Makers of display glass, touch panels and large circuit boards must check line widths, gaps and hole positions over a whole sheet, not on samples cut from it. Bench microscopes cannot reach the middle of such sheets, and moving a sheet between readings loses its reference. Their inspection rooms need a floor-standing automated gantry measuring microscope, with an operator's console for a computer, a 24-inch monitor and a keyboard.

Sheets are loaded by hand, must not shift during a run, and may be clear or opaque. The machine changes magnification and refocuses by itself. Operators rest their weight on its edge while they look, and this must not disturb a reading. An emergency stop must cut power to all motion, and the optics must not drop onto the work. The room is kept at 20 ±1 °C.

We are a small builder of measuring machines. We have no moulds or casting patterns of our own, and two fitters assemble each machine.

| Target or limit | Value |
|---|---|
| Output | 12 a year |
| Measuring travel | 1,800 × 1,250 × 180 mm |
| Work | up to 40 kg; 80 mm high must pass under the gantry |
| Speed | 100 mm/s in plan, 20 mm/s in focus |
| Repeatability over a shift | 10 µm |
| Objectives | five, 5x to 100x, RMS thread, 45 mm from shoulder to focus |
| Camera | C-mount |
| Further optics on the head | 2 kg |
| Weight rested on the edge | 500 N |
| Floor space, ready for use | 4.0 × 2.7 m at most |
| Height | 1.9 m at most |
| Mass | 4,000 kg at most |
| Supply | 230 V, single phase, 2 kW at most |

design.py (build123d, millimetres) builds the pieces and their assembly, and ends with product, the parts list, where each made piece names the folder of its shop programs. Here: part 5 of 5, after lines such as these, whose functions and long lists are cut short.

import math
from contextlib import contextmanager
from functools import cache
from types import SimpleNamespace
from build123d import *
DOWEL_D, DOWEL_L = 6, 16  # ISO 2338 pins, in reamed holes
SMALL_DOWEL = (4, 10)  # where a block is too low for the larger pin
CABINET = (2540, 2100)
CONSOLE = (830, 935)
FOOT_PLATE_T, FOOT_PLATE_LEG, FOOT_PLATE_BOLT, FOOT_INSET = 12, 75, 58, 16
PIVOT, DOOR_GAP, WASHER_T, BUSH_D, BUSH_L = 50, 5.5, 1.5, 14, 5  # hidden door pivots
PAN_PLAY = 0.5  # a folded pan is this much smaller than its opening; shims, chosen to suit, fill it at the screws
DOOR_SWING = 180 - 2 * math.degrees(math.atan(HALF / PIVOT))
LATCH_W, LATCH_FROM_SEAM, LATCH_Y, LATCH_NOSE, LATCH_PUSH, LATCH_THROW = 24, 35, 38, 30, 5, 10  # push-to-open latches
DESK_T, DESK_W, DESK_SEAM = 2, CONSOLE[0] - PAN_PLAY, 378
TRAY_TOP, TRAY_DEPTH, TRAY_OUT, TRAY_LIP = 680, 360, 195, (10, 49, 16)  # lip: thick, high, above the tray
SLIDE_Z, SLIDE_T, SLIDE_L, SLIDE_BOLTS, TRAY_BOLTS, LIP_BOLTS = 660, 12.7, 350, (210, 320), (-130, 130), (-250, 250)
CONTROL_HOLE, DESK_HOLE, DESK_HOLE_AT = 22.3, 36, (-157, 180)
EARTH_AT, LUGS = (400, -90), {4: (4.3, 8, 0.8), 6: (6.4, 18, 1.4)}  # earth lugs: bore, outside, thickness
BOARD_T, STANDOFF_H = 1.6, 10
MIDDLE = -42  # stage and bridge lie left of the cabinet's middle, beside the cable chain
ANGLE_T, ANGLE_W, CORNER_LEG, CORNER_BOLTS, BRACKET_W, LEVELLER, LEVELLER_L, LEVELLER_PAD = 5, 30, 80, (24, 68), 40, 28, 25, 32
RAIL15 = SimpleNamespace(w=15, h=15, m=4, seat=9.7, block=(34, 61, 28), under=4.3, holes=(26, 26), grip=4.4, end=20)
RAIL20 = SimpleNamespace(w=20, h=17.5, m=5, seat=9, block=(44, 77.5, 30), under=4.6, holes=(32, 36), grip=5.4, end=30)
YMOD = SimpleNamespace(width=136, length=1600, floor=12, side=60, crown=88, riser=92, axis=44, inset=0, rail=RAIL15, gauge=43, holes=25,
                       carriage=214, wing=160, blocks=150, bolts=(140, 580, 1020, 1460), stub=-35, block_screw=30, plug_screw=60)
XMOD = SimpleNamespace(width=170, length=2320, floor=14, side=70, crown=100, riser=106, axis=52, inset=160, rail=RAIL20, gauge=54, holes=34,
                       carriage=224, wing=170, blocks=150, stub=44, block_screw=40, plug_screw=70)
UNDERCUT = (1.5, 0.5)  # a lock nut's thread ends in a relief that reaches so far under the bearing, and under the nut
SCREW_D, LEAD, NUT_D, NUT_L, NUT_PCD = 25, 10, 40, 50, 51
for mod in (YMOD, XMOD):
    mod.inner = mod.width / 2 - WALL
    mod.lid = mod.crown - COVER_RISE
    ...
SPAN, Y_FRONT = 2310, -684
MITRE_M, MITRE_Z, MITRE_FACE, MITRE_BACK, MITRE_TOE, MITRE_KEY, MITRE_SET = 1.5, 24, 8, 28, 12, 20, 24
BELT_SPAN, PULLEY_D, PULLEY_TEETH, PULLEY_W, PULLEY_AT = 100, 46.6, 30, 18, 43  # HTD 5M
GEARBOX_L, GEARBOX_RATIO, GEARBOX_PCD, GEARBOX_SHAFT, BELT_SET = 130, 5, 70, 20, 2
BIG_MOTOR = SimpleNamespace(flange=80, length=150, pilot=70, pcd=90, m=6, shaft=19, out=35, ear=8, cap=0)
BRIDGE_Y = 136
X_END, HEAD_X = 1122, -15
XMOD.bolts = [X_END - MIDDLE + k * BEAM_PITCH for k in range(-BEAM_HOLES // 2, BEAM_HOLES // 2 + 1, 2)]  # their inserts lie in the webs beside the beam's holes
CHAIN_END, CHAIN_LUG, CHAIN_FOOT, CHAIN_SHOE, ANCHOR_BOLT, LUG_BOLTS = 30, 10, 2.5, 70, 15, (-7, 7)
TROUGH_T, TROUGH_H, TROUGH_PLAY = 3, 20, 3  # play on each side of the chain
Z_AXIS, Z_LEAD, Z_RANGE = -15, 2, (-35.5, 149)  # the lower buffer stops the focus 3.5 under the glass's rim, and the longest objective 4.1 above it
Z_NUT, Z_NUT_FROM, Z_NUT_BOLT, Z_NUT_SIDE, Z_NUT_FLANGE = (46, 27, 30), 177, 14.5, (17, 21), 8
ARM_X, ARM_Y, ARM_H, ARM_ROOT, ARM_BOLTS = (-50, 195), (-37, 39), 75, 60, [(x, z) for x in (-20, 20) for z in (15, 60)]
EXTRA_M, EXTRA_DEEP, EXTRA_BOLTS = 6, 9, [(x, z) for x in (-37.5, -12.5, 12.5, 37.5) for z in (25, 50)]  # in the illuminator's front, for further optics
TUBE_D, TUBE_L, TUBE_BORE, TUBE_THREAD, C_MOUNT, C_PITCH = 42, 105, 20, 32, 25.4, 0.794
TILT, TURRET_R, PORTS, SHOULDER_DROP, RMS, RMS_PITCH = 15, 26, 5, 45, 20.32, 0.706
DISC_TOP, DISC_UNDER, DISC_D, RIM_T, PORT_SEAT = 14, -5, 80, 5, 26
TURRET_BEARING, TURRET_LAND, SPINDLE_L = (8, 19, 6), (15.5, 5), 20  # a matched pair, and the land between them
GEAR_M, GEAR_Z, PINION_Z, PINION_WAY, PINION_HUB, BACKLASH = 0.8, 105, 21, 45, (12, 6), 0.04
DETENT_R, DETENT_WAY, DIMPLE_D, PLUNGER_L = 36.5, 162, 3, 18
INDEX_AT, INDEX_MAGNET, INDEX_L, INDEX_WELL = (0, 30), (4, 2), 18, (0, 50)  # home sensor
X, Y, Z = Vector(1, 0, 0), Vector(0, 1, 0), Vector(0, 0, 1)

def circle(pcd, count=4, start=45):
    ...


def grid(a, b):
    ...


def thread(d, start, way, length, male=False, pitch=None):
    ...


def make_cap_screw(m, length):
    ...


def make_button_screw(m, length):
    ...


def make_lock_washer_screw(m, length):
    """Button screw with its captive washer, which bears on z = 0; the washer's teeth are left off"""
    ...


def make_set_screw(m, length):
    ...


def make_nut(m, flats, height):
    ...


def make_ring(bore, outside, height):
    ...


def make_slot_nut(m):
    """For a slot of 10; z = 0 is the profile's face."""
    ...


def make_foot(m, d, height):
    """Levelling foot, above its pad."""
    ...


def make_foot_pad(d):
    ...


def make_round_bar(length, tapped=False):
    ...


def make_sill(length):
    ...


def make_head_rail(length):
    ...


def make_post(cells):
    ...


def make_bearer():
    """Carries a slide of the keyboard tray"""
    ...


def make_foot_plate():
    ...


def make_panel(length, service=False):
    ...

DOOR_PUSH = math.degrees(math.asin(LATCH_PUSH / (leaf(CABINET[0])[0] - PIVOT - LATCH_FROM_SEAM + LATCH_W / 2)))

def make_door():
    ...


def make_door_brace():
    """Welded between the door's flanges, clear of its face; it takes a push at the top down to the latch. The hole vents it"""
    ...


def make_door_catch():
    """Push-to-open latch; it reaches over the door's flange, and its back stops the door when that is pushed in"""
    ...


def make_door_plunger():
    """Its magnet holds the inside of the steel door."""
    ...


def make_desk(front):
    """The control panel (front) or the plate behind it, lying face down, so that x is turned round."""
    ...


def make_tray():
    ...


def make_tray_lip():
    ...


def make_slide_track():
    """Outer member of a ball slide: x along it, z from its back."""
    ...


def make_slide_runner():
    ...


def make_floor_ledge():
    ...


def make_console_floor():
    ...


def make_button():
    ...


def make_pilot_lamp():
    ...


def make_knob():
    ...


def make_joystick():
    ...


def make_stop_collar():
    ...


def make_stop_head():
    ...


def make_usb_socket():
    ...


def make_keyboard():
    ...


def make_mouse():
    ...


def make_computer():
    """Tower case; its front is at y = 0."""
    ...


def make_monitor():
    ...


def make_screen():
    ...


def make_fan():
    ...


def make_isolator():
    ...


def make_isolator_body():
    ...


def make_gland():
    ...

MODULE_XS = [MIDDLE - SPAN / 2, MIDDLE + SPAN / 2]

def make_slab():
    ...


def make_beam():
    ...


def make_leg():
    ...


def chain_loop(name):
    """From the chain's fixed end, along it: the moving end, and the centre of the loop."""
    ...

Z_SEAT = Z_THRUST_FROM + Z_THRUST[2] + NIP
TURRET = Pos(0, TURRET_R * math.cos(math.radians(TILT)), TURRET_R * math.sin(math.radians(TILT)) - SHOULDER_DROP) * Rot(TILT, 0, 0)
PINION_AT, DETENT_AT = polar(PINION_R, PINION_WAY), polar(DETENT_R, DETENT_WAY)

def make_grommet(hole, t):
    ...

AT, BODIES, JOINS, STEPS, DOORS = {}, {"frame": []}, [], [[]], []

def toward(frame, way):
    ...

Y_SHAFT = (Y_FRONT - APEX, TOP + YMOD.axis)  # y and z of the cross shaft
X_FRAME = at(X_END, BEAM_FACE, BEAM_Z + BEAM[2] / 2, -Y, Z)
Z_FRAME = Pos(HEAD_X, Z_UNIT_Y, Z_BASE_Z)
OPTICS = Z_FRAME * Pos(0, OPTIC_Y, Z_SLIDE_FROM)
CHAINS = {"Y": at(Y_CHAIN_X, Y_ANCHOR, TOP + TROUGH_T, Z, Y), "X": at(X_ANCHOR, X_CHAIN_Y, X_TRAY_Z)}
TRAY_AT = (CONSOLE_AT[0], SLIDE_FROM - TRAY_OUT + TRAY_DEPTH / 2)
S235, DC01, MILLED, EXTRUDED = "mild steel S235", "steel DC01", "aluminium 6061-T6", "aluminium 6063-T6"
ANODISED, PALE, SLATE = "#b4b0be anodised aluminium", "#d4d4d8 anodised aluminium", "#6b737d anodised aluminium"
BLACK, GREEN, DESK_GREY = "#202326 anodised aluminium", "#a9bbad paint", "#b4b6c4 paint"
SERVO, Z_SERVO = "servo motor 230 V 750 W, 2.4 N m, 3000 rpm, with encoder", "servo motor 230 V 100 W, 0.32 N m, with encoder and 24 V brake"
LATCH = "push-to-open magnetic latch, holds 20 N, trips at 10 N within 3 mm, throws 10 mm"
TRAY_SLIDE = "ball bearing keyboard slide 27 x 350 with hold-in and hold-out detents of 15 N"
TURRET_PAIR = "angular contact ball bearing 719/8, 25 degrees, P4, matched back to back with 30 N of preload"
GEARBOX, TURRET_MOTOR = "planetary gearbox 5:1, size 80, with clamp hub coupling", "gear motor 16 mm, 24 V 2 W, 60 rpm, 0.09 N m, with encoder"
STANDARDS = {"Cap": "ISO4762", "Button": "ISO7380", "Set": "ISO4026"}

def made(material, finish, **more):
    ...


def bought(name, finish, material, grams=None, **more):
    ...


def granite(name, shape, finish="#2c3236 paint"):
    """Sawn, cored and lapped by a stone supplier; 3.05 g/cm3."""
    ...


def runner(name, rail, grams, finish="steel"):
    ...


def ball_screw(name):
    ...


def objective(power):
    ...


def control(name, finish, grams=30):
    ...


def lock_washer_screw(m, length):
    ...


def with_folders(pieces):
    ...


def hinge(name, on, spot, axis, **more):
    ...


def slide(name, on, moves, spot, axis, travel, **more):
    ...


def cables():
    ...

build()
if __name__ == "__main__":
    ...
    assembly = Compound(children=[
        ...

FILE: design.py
        *[p * make_head_rail(CABINET[1]) for p in AT["Cabinet side rail"]],  # Cabinet side rail
        *[p * make_round_bar(CABINET[1]) for p in AT["Cabinet side round"]],  # Cabinet side round
        *[p * make_foot_plate() for p in AT["Foot plate"]],  # Foot plate
        *[p * make_nut(16, 24, 14.8) for p in AT["Nut M16"]],  # Nut M16
        *[p * make_foot(16, 92, 140) for p in AT["Foot"]],  # Foot
        *[p * make_foot_pad(92) for p in AT["Foot pad"]],  # Foot pad
        *[p * make_ring(*LUGS[6]) for p in AT["Earth lug M6"]],  # Earth lug M6
        *[p * make_panel(CABINET[1]) for p in AT["Cabinet side panel"]],  # Cabinet side panel
        *[p * make_ring(6.4, 18, PAN_PLAY) for p in AT["Shim"]],  # Shim
        *[p * make_panel(CABINET[0]) for p in AT["Cabinet rear panel"]],  # Cabinet rear panel
        *[p * make_panel(CABINET[0], True) for p in AT["Service panel"]],  # Service panel
        *[p * make_fan() for p in AT["Fan"]],  # Fan
        *[p * make_isolator() for p in AT["Isolator handle"]],  # Isolator handle
        *[p * make_isolator_body() for p in AT["Isolator"]],  # Isolator
        *[p * make_gland() for p in AT["Mains gland"]],  # Mains gland
        *[p * make_nut(20, 26, 5) for p in AT["Gland nut"]],  # Gland nut
        *[p * make_nut(4, 7, 3.2) for p in AT["Nut M4"]],  # Nut M4
        *[p * make_door_catch() for p in AT["Door catch"]],  # Door catch
        *[p * make_door_plunger() for p in AT["Door plunger"]],  # Door plunger
        *[p * make_ring(BUSH_D + 0.4, 24, WASHER_T) for p in AT["Door washer"]],  # Door washer
        *[p * make_door() for p in AT["Door"]],  # Door
        *[p * make_door_brace() for p in AT["Door brace"]],  # Door brace
        *[p * make_ring(6.4, BUSH_D, BUSH_L) for p in AT["Door pivot"]],  # Door pivot
        *[p * make_sill(CONSOLE[0]) for p in AT["Console front sill"]],  # Console front sill
        *[p * make_post(1) for p in AT["Console post"]],  # Console post
        *[p * make_head_rail(CONSOLE[0]) for p in AT["Console front rail"]],  # Console front rail
        *[p * make_round_bar(CONSOLE[0]) for p in AT["Console front round"]],  # Console front round
        *[p * make_sill(CONSOLE[1]) for p in AT["Console side sill"]],  # Console side sill
        *[p * make_head_rail(CONSOLE[1]) for p in AT["Console side rail"]],  # Console side rail
        *[p * make_round_bar(CONSOLE[1]) for p in AT["Console side round"]],  # Console side round
        *[p * make_panel(CONSOLE[1]) for p in AT["Console side panel"]],  # Console side panel
        *[p * make_panel(CONSOLE[0]) for p in AT["Console rear panel"]],  # Console rear panel
        *[p * make_floor_ledge() for p in AT["Floor ledge"]],  # Floor ledge
        *[p * make_console_floor() for p in AT["Console floor"]],  # Console floor
        *[p * make_bearer() for p in AT["Tray bearer"]],  # Tray bearer
        *[p * make_slot_nut(4) for p in AT["Slot nut M4"]],  # Slot nut M4
        *[p * make_slide_track() for p in AT["Slide track"]],  # Slide track
        *[p * make_slide_runner() for p in AT["Slide runner"]],  # Slide runner
        *[p * make_desk(True) for p in AT["Control panel"]],  # Control panel
        *[p * make_desk(False) for p in AT["Desk plate"]],  # Desk plate
        *[p * make_grommet(DESK_HOLE, DESK_T) for p in AT["Desk grommet"]],  # Desk grommet
        *[p * make_button() for p in AT["Start button"]],  # Start button
        *[p * make_button() for p in AT["Stop button"]],  # Stop button
        *[p * make_pilot_lamp() for p in AT["Pilot lamp"]],  # Pilot lamp
        *[p * make_knob() for p in AT["Knob"]],  # Knob
        *[p * make_button() for p in AT["Push button"]],  # Push button
        *[p * make_joystick() for p in AT["Joystick"]],  # Joystick
        *[p * make_stop_collar() for p in AT["Emergency stop"]],  # Emergency stop
        *[p * make_stop_head() for p in AT["Emergency stop head"]],  # Emergency stop head
        *[p * make_usb_socket() for p in AT["USB socket"]],  # USB socket
        *[p * make_nut(22, 26, 4) for p in AT["Panel nut"]],  # Panel nut
        *[p * make_tray() for p in AT["Keyboard tray"]],  # Keyboard tray
        *[p * make_tray_lip() for p in AT["Tray lip"]],  # Tray lip
        *[p * make_computer() for p in AT["Computer"]],  # Computer
        *[p * make_monitor() for p in AT["Monitor"]],  # Monitor
        *[p * make_screen() for p in AT["Screen"]],  # Screen
        *[p * make_keyboard() for p in AT["Keyboard"]],  # Keyboard
        *[p * make_mouse() for p in AT["Mouse"]],  # Mouse
        *[p * make_button_screw(3, 6) for p in AT["Button screw M3x6"]],  # Button screw M3x6
        *[p * make_button_screw(3, 8) for p in AT["Button screw M3x8"]],  # Button screw M3x8
        *[p * make_button_screw(4, 5) for p in AT["Button screw M4x5"]],  # Button screw M4x5
        *[p * make_button_screw(4, 12) for p in AT["Button screw M4x12"]],  # Button screw M4x12
        *[p * make_button_screw(4, 16) for p in AT["Button screw M4x16"]],  # Button screw M4x16
        *[p * make_button_screw(5, 16) for p in AT["Button screw M5x16"]],  # Button screw M5x16
        *[p * make_button_screw(5, 20) for p in AT["Button screw M5x20"]],  # Button screw M5x20
        *[p * make_button_screw(6, 14) for p in AT["Button screw M6x14"]],  # Button screw M6x14
        *[p * make_button_screw(8, 25) for p in AT["Button screw M8x25"]],  # Button screw M8x25
        *[p * make_button_screw(8, 30) for p in AT["Button screw M8x30"]],  # Button screw M8x30
        *[p * make_lock_washer_screw(4, 6) for p in AT["Lock washer screw M4x6"]],  # Lock washer screw M4x6
        *[p * make_lock_washer_screw(4, 8) for p in AT["Lock washer screw M4x8"]],  # Lock washer screw M4x8
        *[p * make_lock_washer_screw(4, 10) for p in AT["Lock washer screw M4x10"]],  # Lock washer screw M4x10
        *[p * make_lock_washer_screw(5, 10) for p in AT["Lock washer screw M5x10"]],  # Lock washer screw M5x10
        *[p * make_lock_washer_screw(6, 12) for p in AT["Lock washer screw M6x12"]],  # Lock washer screw M6x12
        *[p * make_lock_washer_screw(8, 16) for p in AT["Lock washer screw M8x16"]],  # Lock washer screw M8x16
        *[p * make_cap_screw(2, 5) for p in AT["Cap screw M2x5"]],  # Cap screw M2x5
        *[p * make_cap_screw(3, 8) for p in AT["Cap screw M3x8"]],  # Cap screw M3x8
        *[p * make_cap_screw(3, 16) for p in AT["Cap screw M3x16"]],  # Cap screw M3x16
        *[p * make_cap_screw(3, 20) for p in AT["Cap screw M3x20"]],  # Cap screw M3x20
        *[p * make_cap_screw(4, 10) for p in AT["Cap screw M4x10"]],  # Cap screw M4x10
        *[p * make_cap_screw(4, 12) for p in AT["Cap screw M4x12"]],  # Cap screw M4x12
        *[p * make_cap_screw(4, 16) for p in AT["Cap screw M4x16"]],  # Cap screw M4x16
        *[p * make_cap_screw(4, 20) for p in AT["Cap screw M4x20"]],  # Cap screw M4x20
        *[p * make_cap_screw(4, 30) for p in AT["Cap screw M4x30"]],  # Cap screw M4x30
        *[p * make_cap_screw(4, 35) for p in AT["Cap screw M4x35"]],  # Cap screw M4x35
        *[p * make_cap_screw(4, 50) for p in AT["Cap screw M4x50"]],  # Cap screw M4x50
        *[p * make_cap_screw(5, 16) for p in AT["Cap screw M5x16"]],  # Cap screw M5x16
        *[p * make_cap_screw(5, 20) for p in AT["Cap screw M5x20"]],  # Cap screw M5x20
        *[p * make_cap_screw(5, 35) for p in AT["Cap screw M5x35"]],  # Cap screw M5x35
        *[p * make_cap_screw(5, 40) for p in AT["Cap screw M5x40"]],  # Cap screw M5x40
        *[p * make_cap_screw(6, 20) for p in AT["Cap screw M6x20"]],  # Cap screw M6x20
        *[p * make_cap_screw(6, 25) for p in AT["Cap screw M6x25"]],  # Cap screw M6x25
        *[p * make_cap_screw(6, 50) for p in AT["Cap screw M6x50"]],  # Cap screw M6x50
        *[p * make_cap_screw(8, 30) for p in AT["Cap screw M8x30"]],  # Cap screw M8x30
        *[p * make_cap_screw(8, 35) for p in AT["Cap screw M8x35"]],  # Cap screw M8x35
        *[p * make_cap_screw(8, 40) for p in AT["Cap screw M8x40"]],  # Cap screw M8x40
        *[p * make_cap_screw(8, 45) for p in AT["Cap screw M8x45"]],  # Cap screw M8x45
        *[p * make_cap_screw(8, 50) for p in AT["Cap screw M8x50"]],  # Cap screw M8x50
        *[p * make_cap_screw(8, 60) for p in AT["Cap screw M8x60"]],  # Cap screw M8x60
        *[p * make_cap_screw(8, 70) for p in AT["Cap screw M8x70"]],  # Cap screw M8x70
        *[p * make_cap_screw(8, 85) for p in AT["Cap screw M8x85"]],  # Cap screw M8x85
        *[p * make_cap_screw(8, 90) for p in AT["Cap screw M8x90"]],  # Cap screw M8x90
        *[p * make_cap_screw(12, 280) for p in AT["Cap screw M12x280"]],  # Cap screw M12x280
        *[p * make_set_screw(2.5, 5) for p in AT["Set screw M2.5x5"]],  # Set screw M2.5x5
        *[p * make_set_screw(4, 5) for p in AT["Set screw M4x5"]],  # Set screw M4x5
        *[p * make_set_screw(4, 8) for p in AT["Set screw M4x8"]],  # Set screw M4x8
        *[p * make_set_screw(4, 12) for p in AT["Set screw M4x12"]],  # Set screw M4x12
        *[p * make_set_screw(5, 12) for p in AT["Set screw M5x12"]],  # Set screw M5x12
        *[p * make_set_screw(5, 16) for p in AT["Set screw M5x16"]],  # Set screw M5x16
        *[p * make_set_screw(5, 20) for p in AT["Set screw M5x20"]],  # Set screw M5x20
    ])

    y_range = (Y_FRONT + YMOD.first - BRIDGE_Y, Y_FRONT + YMOD.last - BRIDGE_Y)
    x_range = (X_END - XMOD.last - HEAD_X, X_END - XMOD.first - HEAD_X)
    turret, z_screw = OPTICS * TURRET, (Z_FRAME * Pos(0, Z_AXIS, Z_NUT_FROM)).position
    turret_axis, x_screw = toward(turret, Z), (X_FRAME * Pos(0, X_END - HEAD_X, XMOD.axis)).position
    motor_axis = (MODULE_XS[0], Y_SHAFT[0] - BELT_SPAN, Y_SHAFT[1])
    product = {
        "name": "Automated gantry measuring microscope",
        "yearly": 12,
        "pieces": with_folders({
            "Stand leg": made(S235, "dark grey paint"),
            "Stand pad": made(S235, "dark grey paint"),
            "Stand tie": made(S235, "dark grey paint"),
            "Stand rung": made(S235, "dark grey paint"),
            "Stand beam": made(S235, "dark grey paint"),
            "Nut M24": {"bought": "ISO4032 M24"},
            "Machine foot": bought("levelling machine mount M24, 120 mm, 20 kN", "zinc steel", "steel", threads=[thread(24, (0, 0, 54), Z, 96, True)]),
            "Machine foot pad": bought("levelling machine mount M24, 120 mm, 20 kN", "black rubber", "rubber NBR"),
            "Mounting plate": made(S235, "zinc steel"),
            "DIN rail": bought("top-hat rail EN 60715 35 x 7.5", "zinc steel", "steel"),
            "Breaker": bought("circuit breaker, 2 poles, C16, 230 V, rail clip", "white plastic", "PA6", 230),
            "Contactor": bought("contactor 230 V 18 A with a mirror contact, coil 24 V, rail clip", "light grey plastic", "PA6", 330),
            "Safety relay": bought("safety relay, two channels, 4 NO contacts and a feedback loop, 24 V, rail clip", "yellow plastic", "PA6", 190),
            "Power supply": bought("power supply 230 V to 24 V 10 A, rail clip", "#2f7fc0 paint", "aluminium", 1000),
            "Motion controller": bought("motion controller, 4 axes, EtherCAT, 4 RS-422 scale inputs, 24 V, rail clip", "dark grey plastic", "ABS", 600),
            "Terminal block": bought("terminal block, 20 ways with earth, 500 V 24 A, rail clip", "grey plastic", "PA6", 200),
            "Servo drive": bought("servo drive 230 V 750 W, 4.2 A, 12.6 A peak, EtherCAT, two-channel safe torque off", "dark grey plastic", "aluminium", 1400),
            "Mains filter": bought("mains filter 230 V 16 A", "zinc steel", "steel", 500),
            "Wiring duct": bought("slotted wiring duct 40 x 60", "grey plastic", "PVC"),
            "Spacer": bought("hexagon spacer M3 x 10, male and female", "brass", "brass",
                             threads=[thread(3, (0, 0, 0), -Z, 3, True), thread(3, (0, 0, STANDOFF_H), -Z, 7)]),
            "Interface board": made("FR4", "green"),
            "Earth lug M4": bought("toothed earthing ring for M4", "zinc steel", "brass"),
            "Granite slab": granite("surface plate 2530 x 2012 x 150", make_slab()),
            "Insert M8": made("stainless steel 303", "stainless steel"),
            "Y module body": made(EXTRUDED, PALE),
            "Dowel pin": {"bought": f"ISO2338 {DOWEL_D}x{DOWEL_L}"},
            "Small dowel pin": {"bought": "ISO2338 {}x{}".format(*SMALL_DOWEL)},

            "Diamond pin": bought(f"diamond locating pin {DOWEL_D} x {DOWEL_L}, hardened and ground, shank p6", "steel", "steel"),
            "Small diamond pin": bought("diamond locating pin {} x {}, hardened and ground, shank p6".format(*SMALL_DOWEL), "steel", "steel"),
            "Y rail": bought("profile rail guide HGH15CA, 1480 long", "steel", "steel"),
            "Y runner": runner("profile rail guide HGH15CA, 1480 long", RAIL15, 180),
            "Y tape scale": bought("steel tape scale, 20 um pitch, 1280 long, floating on its backing tape and fixed at its middle", "gold", "stainless steel"),
            "Y ball screw": ball_screw("Y"),
            "Y ball nut": bought("ball screw 25 x 10 C5, Y", "steel", "steel"),
            "Y carriage": made(MILLED, ANODISED),
            "Read head": bought("optical encoder read head 0.5 um, 5 V, RS-422", "black plastic", "aluminium", 10),
            "Bearing retainer": made(S235, "zinc steel"),
            "Bearing 7203 outer": bought("angular contact ball bearing 7203", "steel", "steel", 45),
            "Bearing 7203 inner": bought("angular contact ball bearing 7203", "steel", "steel", 20),
            "Drive block": made(MILLED, PALE),
            "Lock nut": bought("bearing lock nut M17 x 1 with a locking screw", "blackened steel", "steel", threads=[thread(17, (0, 0, 0), Z, 13, pitch=1)]),
            "Bearing 6203 outer": {"bought": "BEARING 6203"},
            "Bearing 6203 inner": {"bought": "BEARING 6203"},
            "Y idle block": made(MILLED, PALE),
            "Buffer": bought("polyurethane buffer 14 x 28, 95 Shore A, stud M6", "black rubber", "TPU", threads=[thread(6, (0, 0, 0), -Z, 8, True)]),
            "Mitre gear": bought("mitre gear m1.5 z24, hardened, bore 12 with keyway", "blackened steel", "steel", threads=[thread(4, (13, 0, MITRE_SET), -X, 5.2)]),
            "Key 4x4": bought("parallel key DIN 6885 A 4 x 4 x 12", "steel", "steel"),
            "Key 6x6": bought("parallel key DIN 6885 A 6 x 6 x 14", "steel", "steel"),
            "Gear head": made(MILLED, "#b08c3c anodised aluminium"),
            "Inner cheek": made(MILLED, PALE),
            "Bearing 6001 outer": {"bought": "BEARING 6001"},
            "Bearing 6001 inner": {"bought": "BEARING 6001"},
            "Left head shaft": made("steel C45", "blackened steel"),
            "Motor plate": made(MILLED, PALE),
            "Gearbox": bought(GEARBOX, PALE, "aluminium", 1500,
                              threads=[thread(5, (x, y, 0), -Z, 12) for x, y in circle(GEARBOX_PCD, start=0)]
                              + [thread(6, (x, y, -GEARBOX_L), Z, 15) for x, y in circle(BIG_MOTOR.pcd)]),
            "Gearbox output": bought(GEARBOX, "steel", "steel", 600),
            "Gearbox input": bought(GEARBOX, "steel", "steel", 250),
            "Servo motor": bought(SERVO, "#a9a8b4 paint", "aluminium", 2200),
            "Servo rotor": bought(SERVO, "steel", "steel", 700),
            "Shaft pulley": bought("timing pulley HTD 5M, 30 teeth, bore 12 with keyway", "aluminium", "aluminium",
                                   threads=[thread(4, (PULLEY_D / 2, 0, PULLEY_W / 2), -X, 15.5)]),
            "Gearbox pulley": bought("timing pulley HTD 5M, 30 teeth, bore 20 with keyway", "aluminium", "aluminium",
                                     threads=[thread(4, (PULLEY_D / 2, 0, PULLEY_W / 2), -X, 10.5)]),
            "Belt": bought("timing belt HTD 350-5M-15", "black rubber", "rubber CR"),
            "Belt guard": made("PA12", "#cfd0d6 paint"),
            "Guard sleeve": bought("flanged compression limiter sleeve for M4, 6 x 13", "zinc steel", "steel"),
            "Limit sensor": bought("inductive limit sensor 24 V PNP, 4 mm on aluminium", "#8a8078 plastic", "ABS", 25),
            "Temperature sensor": bought("wireless contact temperature sensor, Bluetooth, coin cell, accurate to 0.2 C", "white plastic", "ABS", 12),
            "Y module cover": made(EXTRUDED, PALE),
            "Y coupling": bought("disc coupling 56 x 44 with clamp hubs 12 / 25", BLACK, "aluminium"),
            "Cross shaft": made(S235, "black paint"),
            "Shaft guard": made(EXTRUDED, BLACK),
            "Head cheek": made(MILLED, PALE),
            "Right head shaft": made("steel C45", "blackened steel"),
            "Y chain tray": made(DC01, "black paint"),
            "Chain anchor": bought("fixed end link with strain relief for a cable chain 14 x 44", "black plastic", "PA6"),
            "Chain bend": bought("cable chain 14 x 44, R75", "black plastic", "PA6"),
            "Chain end": bought("moving end link with strain relief for a cable chain 14 x 44", "black plastic", "PA6"),
            "Wide chain anchor": bought("fixed end link with strain relief for a cable chain 14 x 64", "black plastic", "PA6"),
            "Wide chain bend": bought("cable chain 14 x 64, R75", "black plastic", "PA6"),
            "Wide chain end": bought("moving end link with strain relief for a cable chain 14 x 64", "black plastic", "PA6"),
            "Chain bracket": made(S235, "black paint"),
            "Granite beam": granite("straight beam 2470 x 146 x 205", make_beam(), "#55586a paint"),
            "Insert M12": made("stainless steel 303", "stainless steel"),
            "Insert M4": made("stainless steel 303", "stainless steel"),
            "Granite leg": granite("riser block 96 x 105 x 242", make_leg(), "#55586a paint"),
            "Leg plate": made(MILLED, SLATE),
            "X module body": made(EXTRUDED, PALE),
            "X rail": bought("profile rail guide HGH20CA, 2040 long", "steel", "steel"),
            "X runner": runner("profile rail guide HGH20CA, 2040 long", RAIL20, 300),
            "X tape scale": bought("steel tape scale, 20 um pitch, 1830 long, floating on its backing tape and fixed at its middle", "gold", "stainless steel"),
            "X ball screw": ball_screw("X"),
            "X ball nut": bought("ball screw 25 x 10 C5, X", "steel", "steel"),
            "X carriage": made(MILLED, ANODISED),
            "Bearing block": made(MILLED, ANODISED),
            "X idle block": made(MILLED, PALE),
            "X coupling": bought("flexible double disc coupling with clamp hubs 19 / 12, for 0.3 of offset", "aluminium", "aluminium"),
            "Motor block": made(MILLED, PALE),
            "X module cover": made(EXTRUDED, PALE),
            "X chain tray": made(DC01, "black paint"),
            "Junction box": bought("junction box, two keyed 19-pole M16 sockets and two M8 sensor sockets, 24 V", "dark grey plastic", "PA6", 60),
            "Stage front bar": made(EXTRUDED, ANODISED),
            "Stage post": made(EXTRUDED, ANODISED),
            "Post head": made(MILLED, ANODISED, folder="post_shoe"),
            "Post foot": made(MILLED, SLATE, folder="post_shoe"),
            "Corner cap": made("PA12", "#e2dfe0 paint"),
            "Glass bracket": made(EXTRUDED, ANODISED, threads=[thread(8, (LEVELLER, 0, BRACKET_W / 2), Y, ANGLE_T)]),
            "Nut M8": {"bought": "ISO4032 M8"},
            "Levelling screw": bought("thrust screw M8 x 25 with a plastic-faced swivel pad", "stainless steel", "stainless steel",
                                      threads=[thread(8, (0, 0, -4), -Z, LEVELLER_L - 4, True)]),
            "Stage side bar": made(EXTRUDED, ANODISED),
            "Corner angle": made(EXTRUDED, ANODISED),
            "Stage glass": bought("toughened green float glass 2056 x 1824 x 25, edges ground", "#3f8f55 clear glass", "glass", 234000),
            "Front glass strip": bought("self-adhesive rubber strip 9.5 x 12, 2076 long", "dark grey rubber", "rubber EPDM"),
            "Side glass strip": bought("self-adhesive rubber strip 9.5 x 12, 1824 long", "dark grey rubber", "rubber EPDM"),
            "Z base": made(MILLED, SLATE),
            "Z rail": bought("profile rail guide HGH15CA, 400 long", "steel", "steel"),
            "Tow arm": made(S235, "dark grey paint"),
            "Cable pad": bought("self-adhesive rubber pad 50 x 20 x 4", "black rubber", "rubber EPDM"),
            "Z runner": runner("profile rail guide HGH15CA, 400 long", RAIL15, 180, "#a04a50 plastic"),
            "Z ball screw": bought("ball screw 12 x 2 C3, ground", "steel", "steel", threads=[thread(8, (0, 0, Z_SEAT + UNDERCUT[1]), Z, 10 - UNDERCUT[1], True, 1)]),
            "Z ball nut": bought("ball screw 12 x 2 C3, ground", "steel", "steel"),
            "Z nut housing": made(MILLED, SLATE),
            "Z buffer": bought("polyurethane buffer ring 13 x 20 x 15, 95 Shore A", "black rubber", "TPU"),
            "Z low buffer": bought("polyurethane buffer ring 13 x 20 x 6, 95 Shore A", "black rubber", "TPU"),
            "Z thrust block": made(MILLED, SLATE),
            "Bearing 708 outer": bought("angular contact ball bearing 708", "steel", "steel", 9),
            "Bearing 708 inner": bought("angular contact ball bearing 708", "steel", "steel", 3),
            "Z lock nut": bought("bearing lock nut M8 x 1 with a locking screw", "blackened steel", "steel", threads=[thread(8, (0, 0, 0), Z, 8, pitch=1)]),
            "Z bearing keeper": made(S235, "zinc steel"),
            "Bearing 686 outer": {"bought": "BEARING 686"},
            "Bearing 686 inner": {"bought": "BEARING 686"},
            "Z steady": made(MILLED, SLATE),
            "Z coupling": bought("flexible double disc coupling with clamp hubs 6 / 8, for 0.15 of offset", "aluminium", "aluminium"),
            "Z motor bracket": made(MILLED, ANODISED),
            "Z motor": bought(Z_SERVO, "#a9a8b4 paint", "aluminium", 570),
            "Z encoder cap": bought(Z_SERVO, "#55585f plastic", "PBT-GF30", 30),
            "Z rotor": bought(Z_SERVO, "steel", "steel", 150),
            "Z limit sensor": bought("inductive block sensor 24 V PNP, 8 mm", "#3fa39a plastic", "ABS", 40),
            "Z scale": bought("sealed glass scale 0.1 um, 220 mm, 5 V, RS-422", "#d6d0cc paint", "aluminium", 350),
            "Illuminator": made(MILLED, SLATE, threads=[thread(EXTRA_M, (x, ARM_Y[0], z), Y, EXTRA_DEEP) for x, z in EXTRA_BOLTS]),
            "Beam splitter": bought("beam splitter cube 25 mm, 50:50", "clear", "glass", 39),
            "Splitter seat": made(MILLED, BLACK),
            "Turret base": made(MILLED, BLACK),
            "Turret motor": bought(TURRET_MOTOR, "steel", "steel", 38, threads=[thread(2, (s * 5.5, 0, 0), Z, 3.8) for s in (-1, 1)]),
            "Turret motor shaft": bought(TURRET_MOTOR, "steel", "steel", 3),
            "Turret pinion": made("brass C360", "brass"),
            "Ball plunger": bought("spring plunger M5 x 18 with a round-nosed pin, 3 to 5 N", "stainless steel", "stainless steel",
                                   threads=[thread(5, (0, 0, 0), Z, PLUNGER_L, True)]),
            "Plunger ball": bought("spring plunger M5 x 18 with a round-nosed pin, 3 to 5 N", "steel", "steel"),
            "Turret disc": made("brass C360", "chrome"),
            "Bearing 7198 outer": bought(TURRET_PAIR, "steel", "steel", 5),
            "Bearing 7198 inner": bought(TURRET_PAIR, "steel", "steel", 2),
            "Turret sleeve": bought("distance sleeve 8 x 11 x 5, lapped to the disc's land", "steel", "steel"),
            "Turret spindle": bought("ground shoulder screw 8 h5 x 20, M6, locking patch", "blackened steel", "steel",
                                     threads=[thread(6, (0, 0, -SPINDLE_L), -Z, 9.5, True)]),
            "Turret sensor": bought("Hall sensor M5 x 18, 5 V, open collector", "stainless steel", "stainless steel", 3,
                                    threads=[thread(5, (0, 0, 0), Z, INDEX_L, True)]),
            "Turret magnet": {"bought": "MAGNET 4x2"},
            "Nut M5": {"bought": "ISO4032 M5"},
            "Objective 50x": objective("50x"),
            "Objective 100x": objective("100x"),
            "Objective 5x": objective("5x"),
            "Objective 10x": objective("10x"),
            "Objective 20x": objective("20x"),
            "Lamp neck": made(MILLED, BLACK),
            "Collector lens": bought("collector lens 25 mm, f 60", "clear", "glass", 8),
            "Lamp house": made(MILLED, "#34363e anodised aluminium"),
            "LED": bought("white power LED 3 W 700 mA on a star board", "white", "aluminium", 2),
            "Lamp lid": made("aluminium 5052-H32", "#34363e anodised aluminium"),
            "Lamp grommet": bought("cable grommet 16", "black rubber", "rubber EPDM"),
            "Head board": made("FR4", "green"),
            "Z slide": made(MILLED, SLATE),
            "Z read head": bought("sealed glass scale 0.1 um, 220 mm, 5 V, RS-422", "#7f93a8 paint", "aluminium", 60),
            "Lens cell": made(MILLED, BLACK),
            "Tube lens": bought("tube lens 30 mm, f 180", "clear", "glass", 12),
            "Tube housing": made(MILLED, "#85858f anodised aluminium"),
            "Camera tube": made(MILLED, SLATE, threads=[thread(TUBE_THREAD, (0, 0, -12), Z, 9.5, True, 1)]),
            "Camera": bought("camera 9 MP, 1 inch, C-mount, GigE with PoE", "#6d7580 paint", "aluminium", 110, threads=[thread(C_MOUNT, (0, 0, 0), Z, 6, pitch=C_PITCH)]),
            "Cabinet front sill": made(EXTRUDED, ANODISED),
            "Cabinet post": made(EXTRUDED, ANODISED),
            "Mullion": made(EXTRUDED, ANODISED),
            "Cabinet front rail": made(EXTRUDED, ANODISED),
            "Cabinet front round": made(EXTRUDED, ANODISED),
            "Corner post": made(EXTRUDED, ANODISED),
            "Cabinet side sill": made(EXTRUDED, ANODISED),
            "Cabinet side rail": made(EXTRUDED, ANODISED),
            "Cabinet side round": made(EXTRUDED, ANODISED),
            "Foot plate": made(S235, "zinc steel", threads=[thread(16, (FOOT_INSET, FOOT_INSET, 0), -Z, FOOT_PLATE_T)]),
            "Nut M16": {"bought": "ISO4032 M16"},
            "Foot": bought("levelling foot M16, 92 mm", "chrome", "steel", threads=[thread(16, (0, 0, 54), Z, 86, True)]),
            "Foot pad": bought("levelling foot M16, 92 mm", "#a5643c plastic", "rubber NBR"),
            "Earth lug M6": bought("toothed earthing ring for M6", "zinc steel", "brass"),
            "Cabinet side panel": made(DC01, GREEN),
            "Shim": bought("shim ring 6.4 x 18 x 0.5", "stainless steel", "stainless steel"),
            "Cabinet rear panel": made(DC01, GREEN),
            "Service panel": made(DC01, GREEN),
            "Fan": bought("fan 120 mm, 24 V 3 W", "black plastic", "PBT-GF30", 160, threads=[thread(4, (x, y, 0), Z, 25) for x, y in grid(105, 105)]),
            "Isolator handle": bought("handle for a main switch, M22", "red plastic", "PA6", 40, threads=[thread(22, (0, 0, 0), Z, 14, True, 1)]),
            "Isolator": bought("main switch, 2 poles, 230 V 25 A", "grey plastic", "PA6", 130, threads=[thread(22, (0, 0, 0), Z, 16, pitch=1)]),
            "Mains gland": bought("cable gland M20 x 1.5", "black plastic", "PA6", threads=[thread(20, (0, 0, 0), Z, 9, True, 1.5)]),
            "Gland nut": bought("gland lock nut M20 x 1.5", "black plastic", "PA6", threads=[thread(20, (0, 0, 0), Z, 5, pitch=1.5)]),
            "Nut M4": {"bought": "ISO4032 M4"},
            "Door catch": bought(LATCH, "black plastic", "PA6", 25),
            "Door plunger": bought(LATCH, "black plastic", "PA6", 6),
            "Door washer": bought("thrust washer 14.4 x 24 x 1.5", "white plastic", "PA6"),
            "Door": made(DC01, GREEN),
            "Door brace": made(S235, GREEN),
            "Door pivot": bought("distance sleeve 6.4 x 14 x 5", "stainless steel", "stainless steel"),
            "Console front sill": made(EXTRUDED, ANODISED),
            "Console post": made(EXTRUDED, ANODISED),
            "Console front rail": made(EXTRUDED, ANODISED),
            "Console front round": made(EXTRUDED, ANODISED),
            "Console side sill": made(EXTRUDED, ANODISED),
            "Console side rail": made(EXTRUDED, ANODISED),
            "Console side round": made(EXTRUDED, ANODISED),
            "Console side panel": made(DC01, GREEN),
            "Console rear panel": made(DC01, GREEN),
            "Floor ledge": made(EXTRUDED, ANODISED),
            "Console floor": made("plywood", "#8a5a34 paint"),
            "Tray bearer": made(EXTRUDED, ANODISED),
            "Slide track": bought(TRAY_SLIDE, "zinc steel", "steel"),
            "Slide runner": bought(TRAY_SLIDE, "zinc steel", "steel", 150,
                                   threads=[thread(4, (x, 0, SLIDE_T), -Z, 7.9) for x in TRAY_BOLTS]),
            "Control panel": made(DC01, DESK_GREY),
            "Desk plate": made(DC01, DESK_GREY),
            "Desk grommet": bought("cable grommet 36", "black rubber", "rubber EPDM"),
            "Start button": control("push button 22 mm, 24 V, green", "#58b45a plastic"),
            "Stop button": control("push button 22 mm, 24 V, red", "#c8506a plastic"),
            "Pilot lamp": control("pilot lamp 22 mm, 24 V, red", "#8a4a55 plastic"),
            "Knob": control("potentiometer 10k with knob, 22 mm", "black plastic"),
            "Push button": control("push button 22 mm, 24 V, steel", "#8f909a plastic"),
            "Joystick": control("joystick, 3 axes, Hall sensors, 5 V", "#808088 plastic", 180),
            "Emergency stop": control("emergency stop button 22 mm, 2 NC, 24 V", "#d8c060 plastic", 50),
            "Emergency stop head": bought("emergency stop button 22 mm, 2 NC, 24 V", "#c0392b plastic", "PA6", 15),
            "USB socket": control("USB panel socket 22 mm", "dark grey plastic", 20),
            "Panel nut": bought("panel nut M22 x 1", "black plastic", "PA6", threads=[thread(22, (0, 0, 0), Z, 4, pitch=1)]),
            "Keyboard tray": made(DC01, DESK_GREY),
            "Tray lip": made(EXTRUDED, ANODISED),
            "Computer": bought("tower computer 230 V 300 W, with Bluetooth", "#2b2e33 paint", "steel", 8500),
            "Monitor": bought("monitor 24 inch, 230 V 30 W", "#45474f plastic", "ABS", 3800),
            "Screen": bought("monitor 24 inch, 230 V 30 W", "#1c9ad0 plastic", "glass", 1200),
            "Keyboard": bought("wireless keyboard", "#3c4047 plastic", "ABS", 550),
            "Mouse": bought("wireless mouse", "#3c4047 plastic", "ABS", 90),
            **{f"Slot nut M{m}": bought(f"slot nut 10, M{m}", "zinc steel", "steel", threads=[thread(m, (0, 0, -1), -Z, 8.5)]) for m in (4, 6, 8)},
            **{f"Lock washer screw M{m}x{length}": lock_washer_screw(m, length) for m, length in ((4, 6), (4, 8), (4, 10), (5, 10), (6, 12), (8, 16))},
            **{name: {"bought": f"{STANDARDS[name.split()[0]]} {name.split()[2]}"} for name in AT if name.split()[0] in STANDARDS},
        }),
        "bodies": BODIES,
        "joins": JOINS,  # set screws, and all screws on the modules and the head, go in with medium threadlocker
        "joints": [
            slide("Y", "frame", "bridge", (MIDDLE, BRIDGE_Y, Y_SHAFT[1]), Y, y_range),
            slide("X", "bridge", "carriage", x_screw, X, x_range),
            slide("Z", "carriage", "slide", z_screw, Z, Z_RANGE),
            hinge("turret", "slide", turret.position, turret_axis),
            hinge("left screw", "frame", (MODULE_XS[0], *Y_SHAFT), Y),
            hinge("right screw", "frame", (MODULE_XS[1], *Y_SHAFT), Y),
            hinge("cross shaft", "frame", (MIDDLE, *Y_SHAFT), X),
            hinge("gearbox output", "frame", motor_axis, X),
            hinge("Y rotor", "frame", motor_axis, X),
            hinge("X screw", "bridge", x_screw, X),
            hinge("Z screw", "carriage", z_screw, Z),
            hinge("pinion", "slide", (turret * Pos(*PINION_AT, DISC_TOP)).position, turret_axis),
            slide("detent", "slide", "detent", (turret * Pos(*DETENT_AT, DISC_TOP)).position, turret_axis, (0, 1.5)),
            *[slide(f"{name} chain bend", on, f"{name} chain bend", (CHAINS[name] * Pos(chain_loop(name)[1] + CHAIN_SHOE / 2, 0, TROUGH_H / 2)).position,
                    axis, [v / 2 for v in travel], lifts_off=True)
              for name, on, axis, travel in (("Y", "frame", Y, y_range), ("X", "bridge", X, x_range))],
            slide("tray", "frame", "tray", (*TRAY_AT, SLIDE_Z), Y, (0, TRAY_OUT), holds_by=["Slide runner-1", "Slide track-1"]),
            *[hinge(name, "frame", spot, Z * hand, range=[-DOOR_PUSH, DOOR_SWING]) for name, spot, hand, _ in DOORS],
            *[slide(f"{name} latch", "frame", f"{name} latch", latch.position, toward(latch, -Z), (-LATCH_PUSH, LATCH_THROW)) for name, _, _, latch in DOORS],
        ],
        "couples": [
            {"follows": "left screw", "drive": "Y", "ratio": -360 / LEAD, "between": ["Y ball screw-1", "Y ball nut-1"], "unit": True},
            {"follows": "right screw", "drive": "Y", "ratio": -360 / LEAD, "between": ["Y ball screw-2", "Y ball nut-2"], "unit": True},
            {"follows": "cross shaft", "drive": "left screw", "ratio": 1, "between": ["Mitre gear-2", "Mitre gear-1"]},
            {"follows": "gearbox output", "drive": "cross shaft", "between": ["Gearbox pulley-1", "Shaft pulley-1"], "belt": "Belt-1"},
            {"follows": "Y rotor", "drive": "gearbox output", "ratio": GEARBOX_RATIO, "between": ["Gearbox input-1", "Gearbox output-1"], "unit": True},
            {"follows": "X screw", "drive": "X", "ratio": -360 / LEAD, "between": ["X ball screw-1", "X ball nut-1"], "unit": True},
            {"follows": "Z screw", "drive": "Z", "ratio": -360 / Z_LEAD, "between": ["Z ball screw-1", "Z ball nut-1"], "unit": True},
            # it is the chain's own upper run that pulls and pushes its bend
            {"follows": "Y chain bend", "drive": "Y", "ratio": 0.5, "cable": True},
            {"follows": "X chain bend", "drive": "X", "ratio": 0.5, "cable": True},
            {"follows": "pinion", "drive": "turret", "ratio": -GEAR_Z / PINION_Z, "between": ["Turret pinion-1", "Turret disc-1"]},
        ],
        "followers": [
            {"joint": "detent", "between": ["Plunger ball-1", "Turret disc-1"], "toward": -1},
            *[{"joint": f"door {k} latch", "between": [f"Door plunger-{k}", f"Door-{k}"], "toward": 1} for k in range(1, len(DOORS) + 1)],
        ],
        "stops": [
            {"joint": "Y", "at": y_range[0], "between": ["Y carriage-1", "Buffer-1"]},
            {"joint": "Y", "at": y_range[1], "between": ["Y carriage-1", "Buffer-3"]},
            {"joint": "X", "at": x_range[1], "between": ["X carriage-1", "Buffer-9"]},
            {"joint": "X", "at": x_range[0], "between": ["X carriage-1", "Buffer-11"]},
            {"joint": "Z", "at": Z_RANGE[1], "between": ["Z ball nut-1", "Z buffer-1"]},
            {"joint": "Z", "at": Z_RANGE[0], "between": ["Z ball nut-1", "Z low buffer-1"]},
            {"joint": "tray", "at": 0, "between": ["Slide runner-1", "Slide track-1"]},
            {"joint": "tray", "at": TRAY_OUT, "between": ["Tray lip-1", "Slide track-1"]},
            *[{"joint": f"door {k}", "at": -DOOR_PUSH, "between": [f"Door-{k}", f"Door catch-{k}"]} for k in range(1, len(DOORS) + 1)],
        ],
        "cables": cables(),
        # Thrust is the motor's torque through the screw, at the drive's current limit: enough to speed up rotor, screws and load at 0.5 m/s2, and no more.
        # Z pushes down with 100 N at most. The controller stops an axis that needs 140 N more than its move accounts for.
        "drives": [
            {"joint": "Y", "by": ["Servo motor-1", "Servo rotor-1"], "rated": 1200, "peak": 1200, "speed": 100},
            {"joint": "X", "by": ["Servo motor-2", "Servo rotor-2"], "rated": 500, "peak": 500, "speed": 100},
            {"joint": "Z", "by": ["Z motor-1", "Z rotor-1"], "rated": 350, "peak": 350, "speed": 20, "brake": True},
            {"joint": "turret", "by": ["Turret motor-1", "Turret motor shaft-1"], "rated": 0.4, "peak": 0.8, "speed": 72},
        ],
        "tools": [{"on": "Illuminator-1", "at": list((OPTICS * Pos(0, 0, -SHOULDER_DROP - 45)).position), "payload_kg": 2}],
        "carries": [{"on": ["Stage glass-1"], "newtons": 400}],
        "order": STEPS[0],
        "show": [  # X, Y and Z run several times faster than they can
            {"move": {"X": -700, "Y": -450, "Z": 60}, "seconds": 1.5},
            {"move": {"Z": -30}, "seconds": 0.7},
            {"move": {"Z": 40}, "seconds": 0.5},
            {"move": {"X": 650, "Y": 400, "turret": 144}, "seconds": 2},
            {"move": {"Z": -30}, "seconds": 0.6},
            {"move": {"X": 0, "Y": 0, "Z": 0, "turret": 0}, "seconds": 1.2},
        ],
        "spec": {"grams": 3250000, "volts": 230, "watts": 2000},
    }
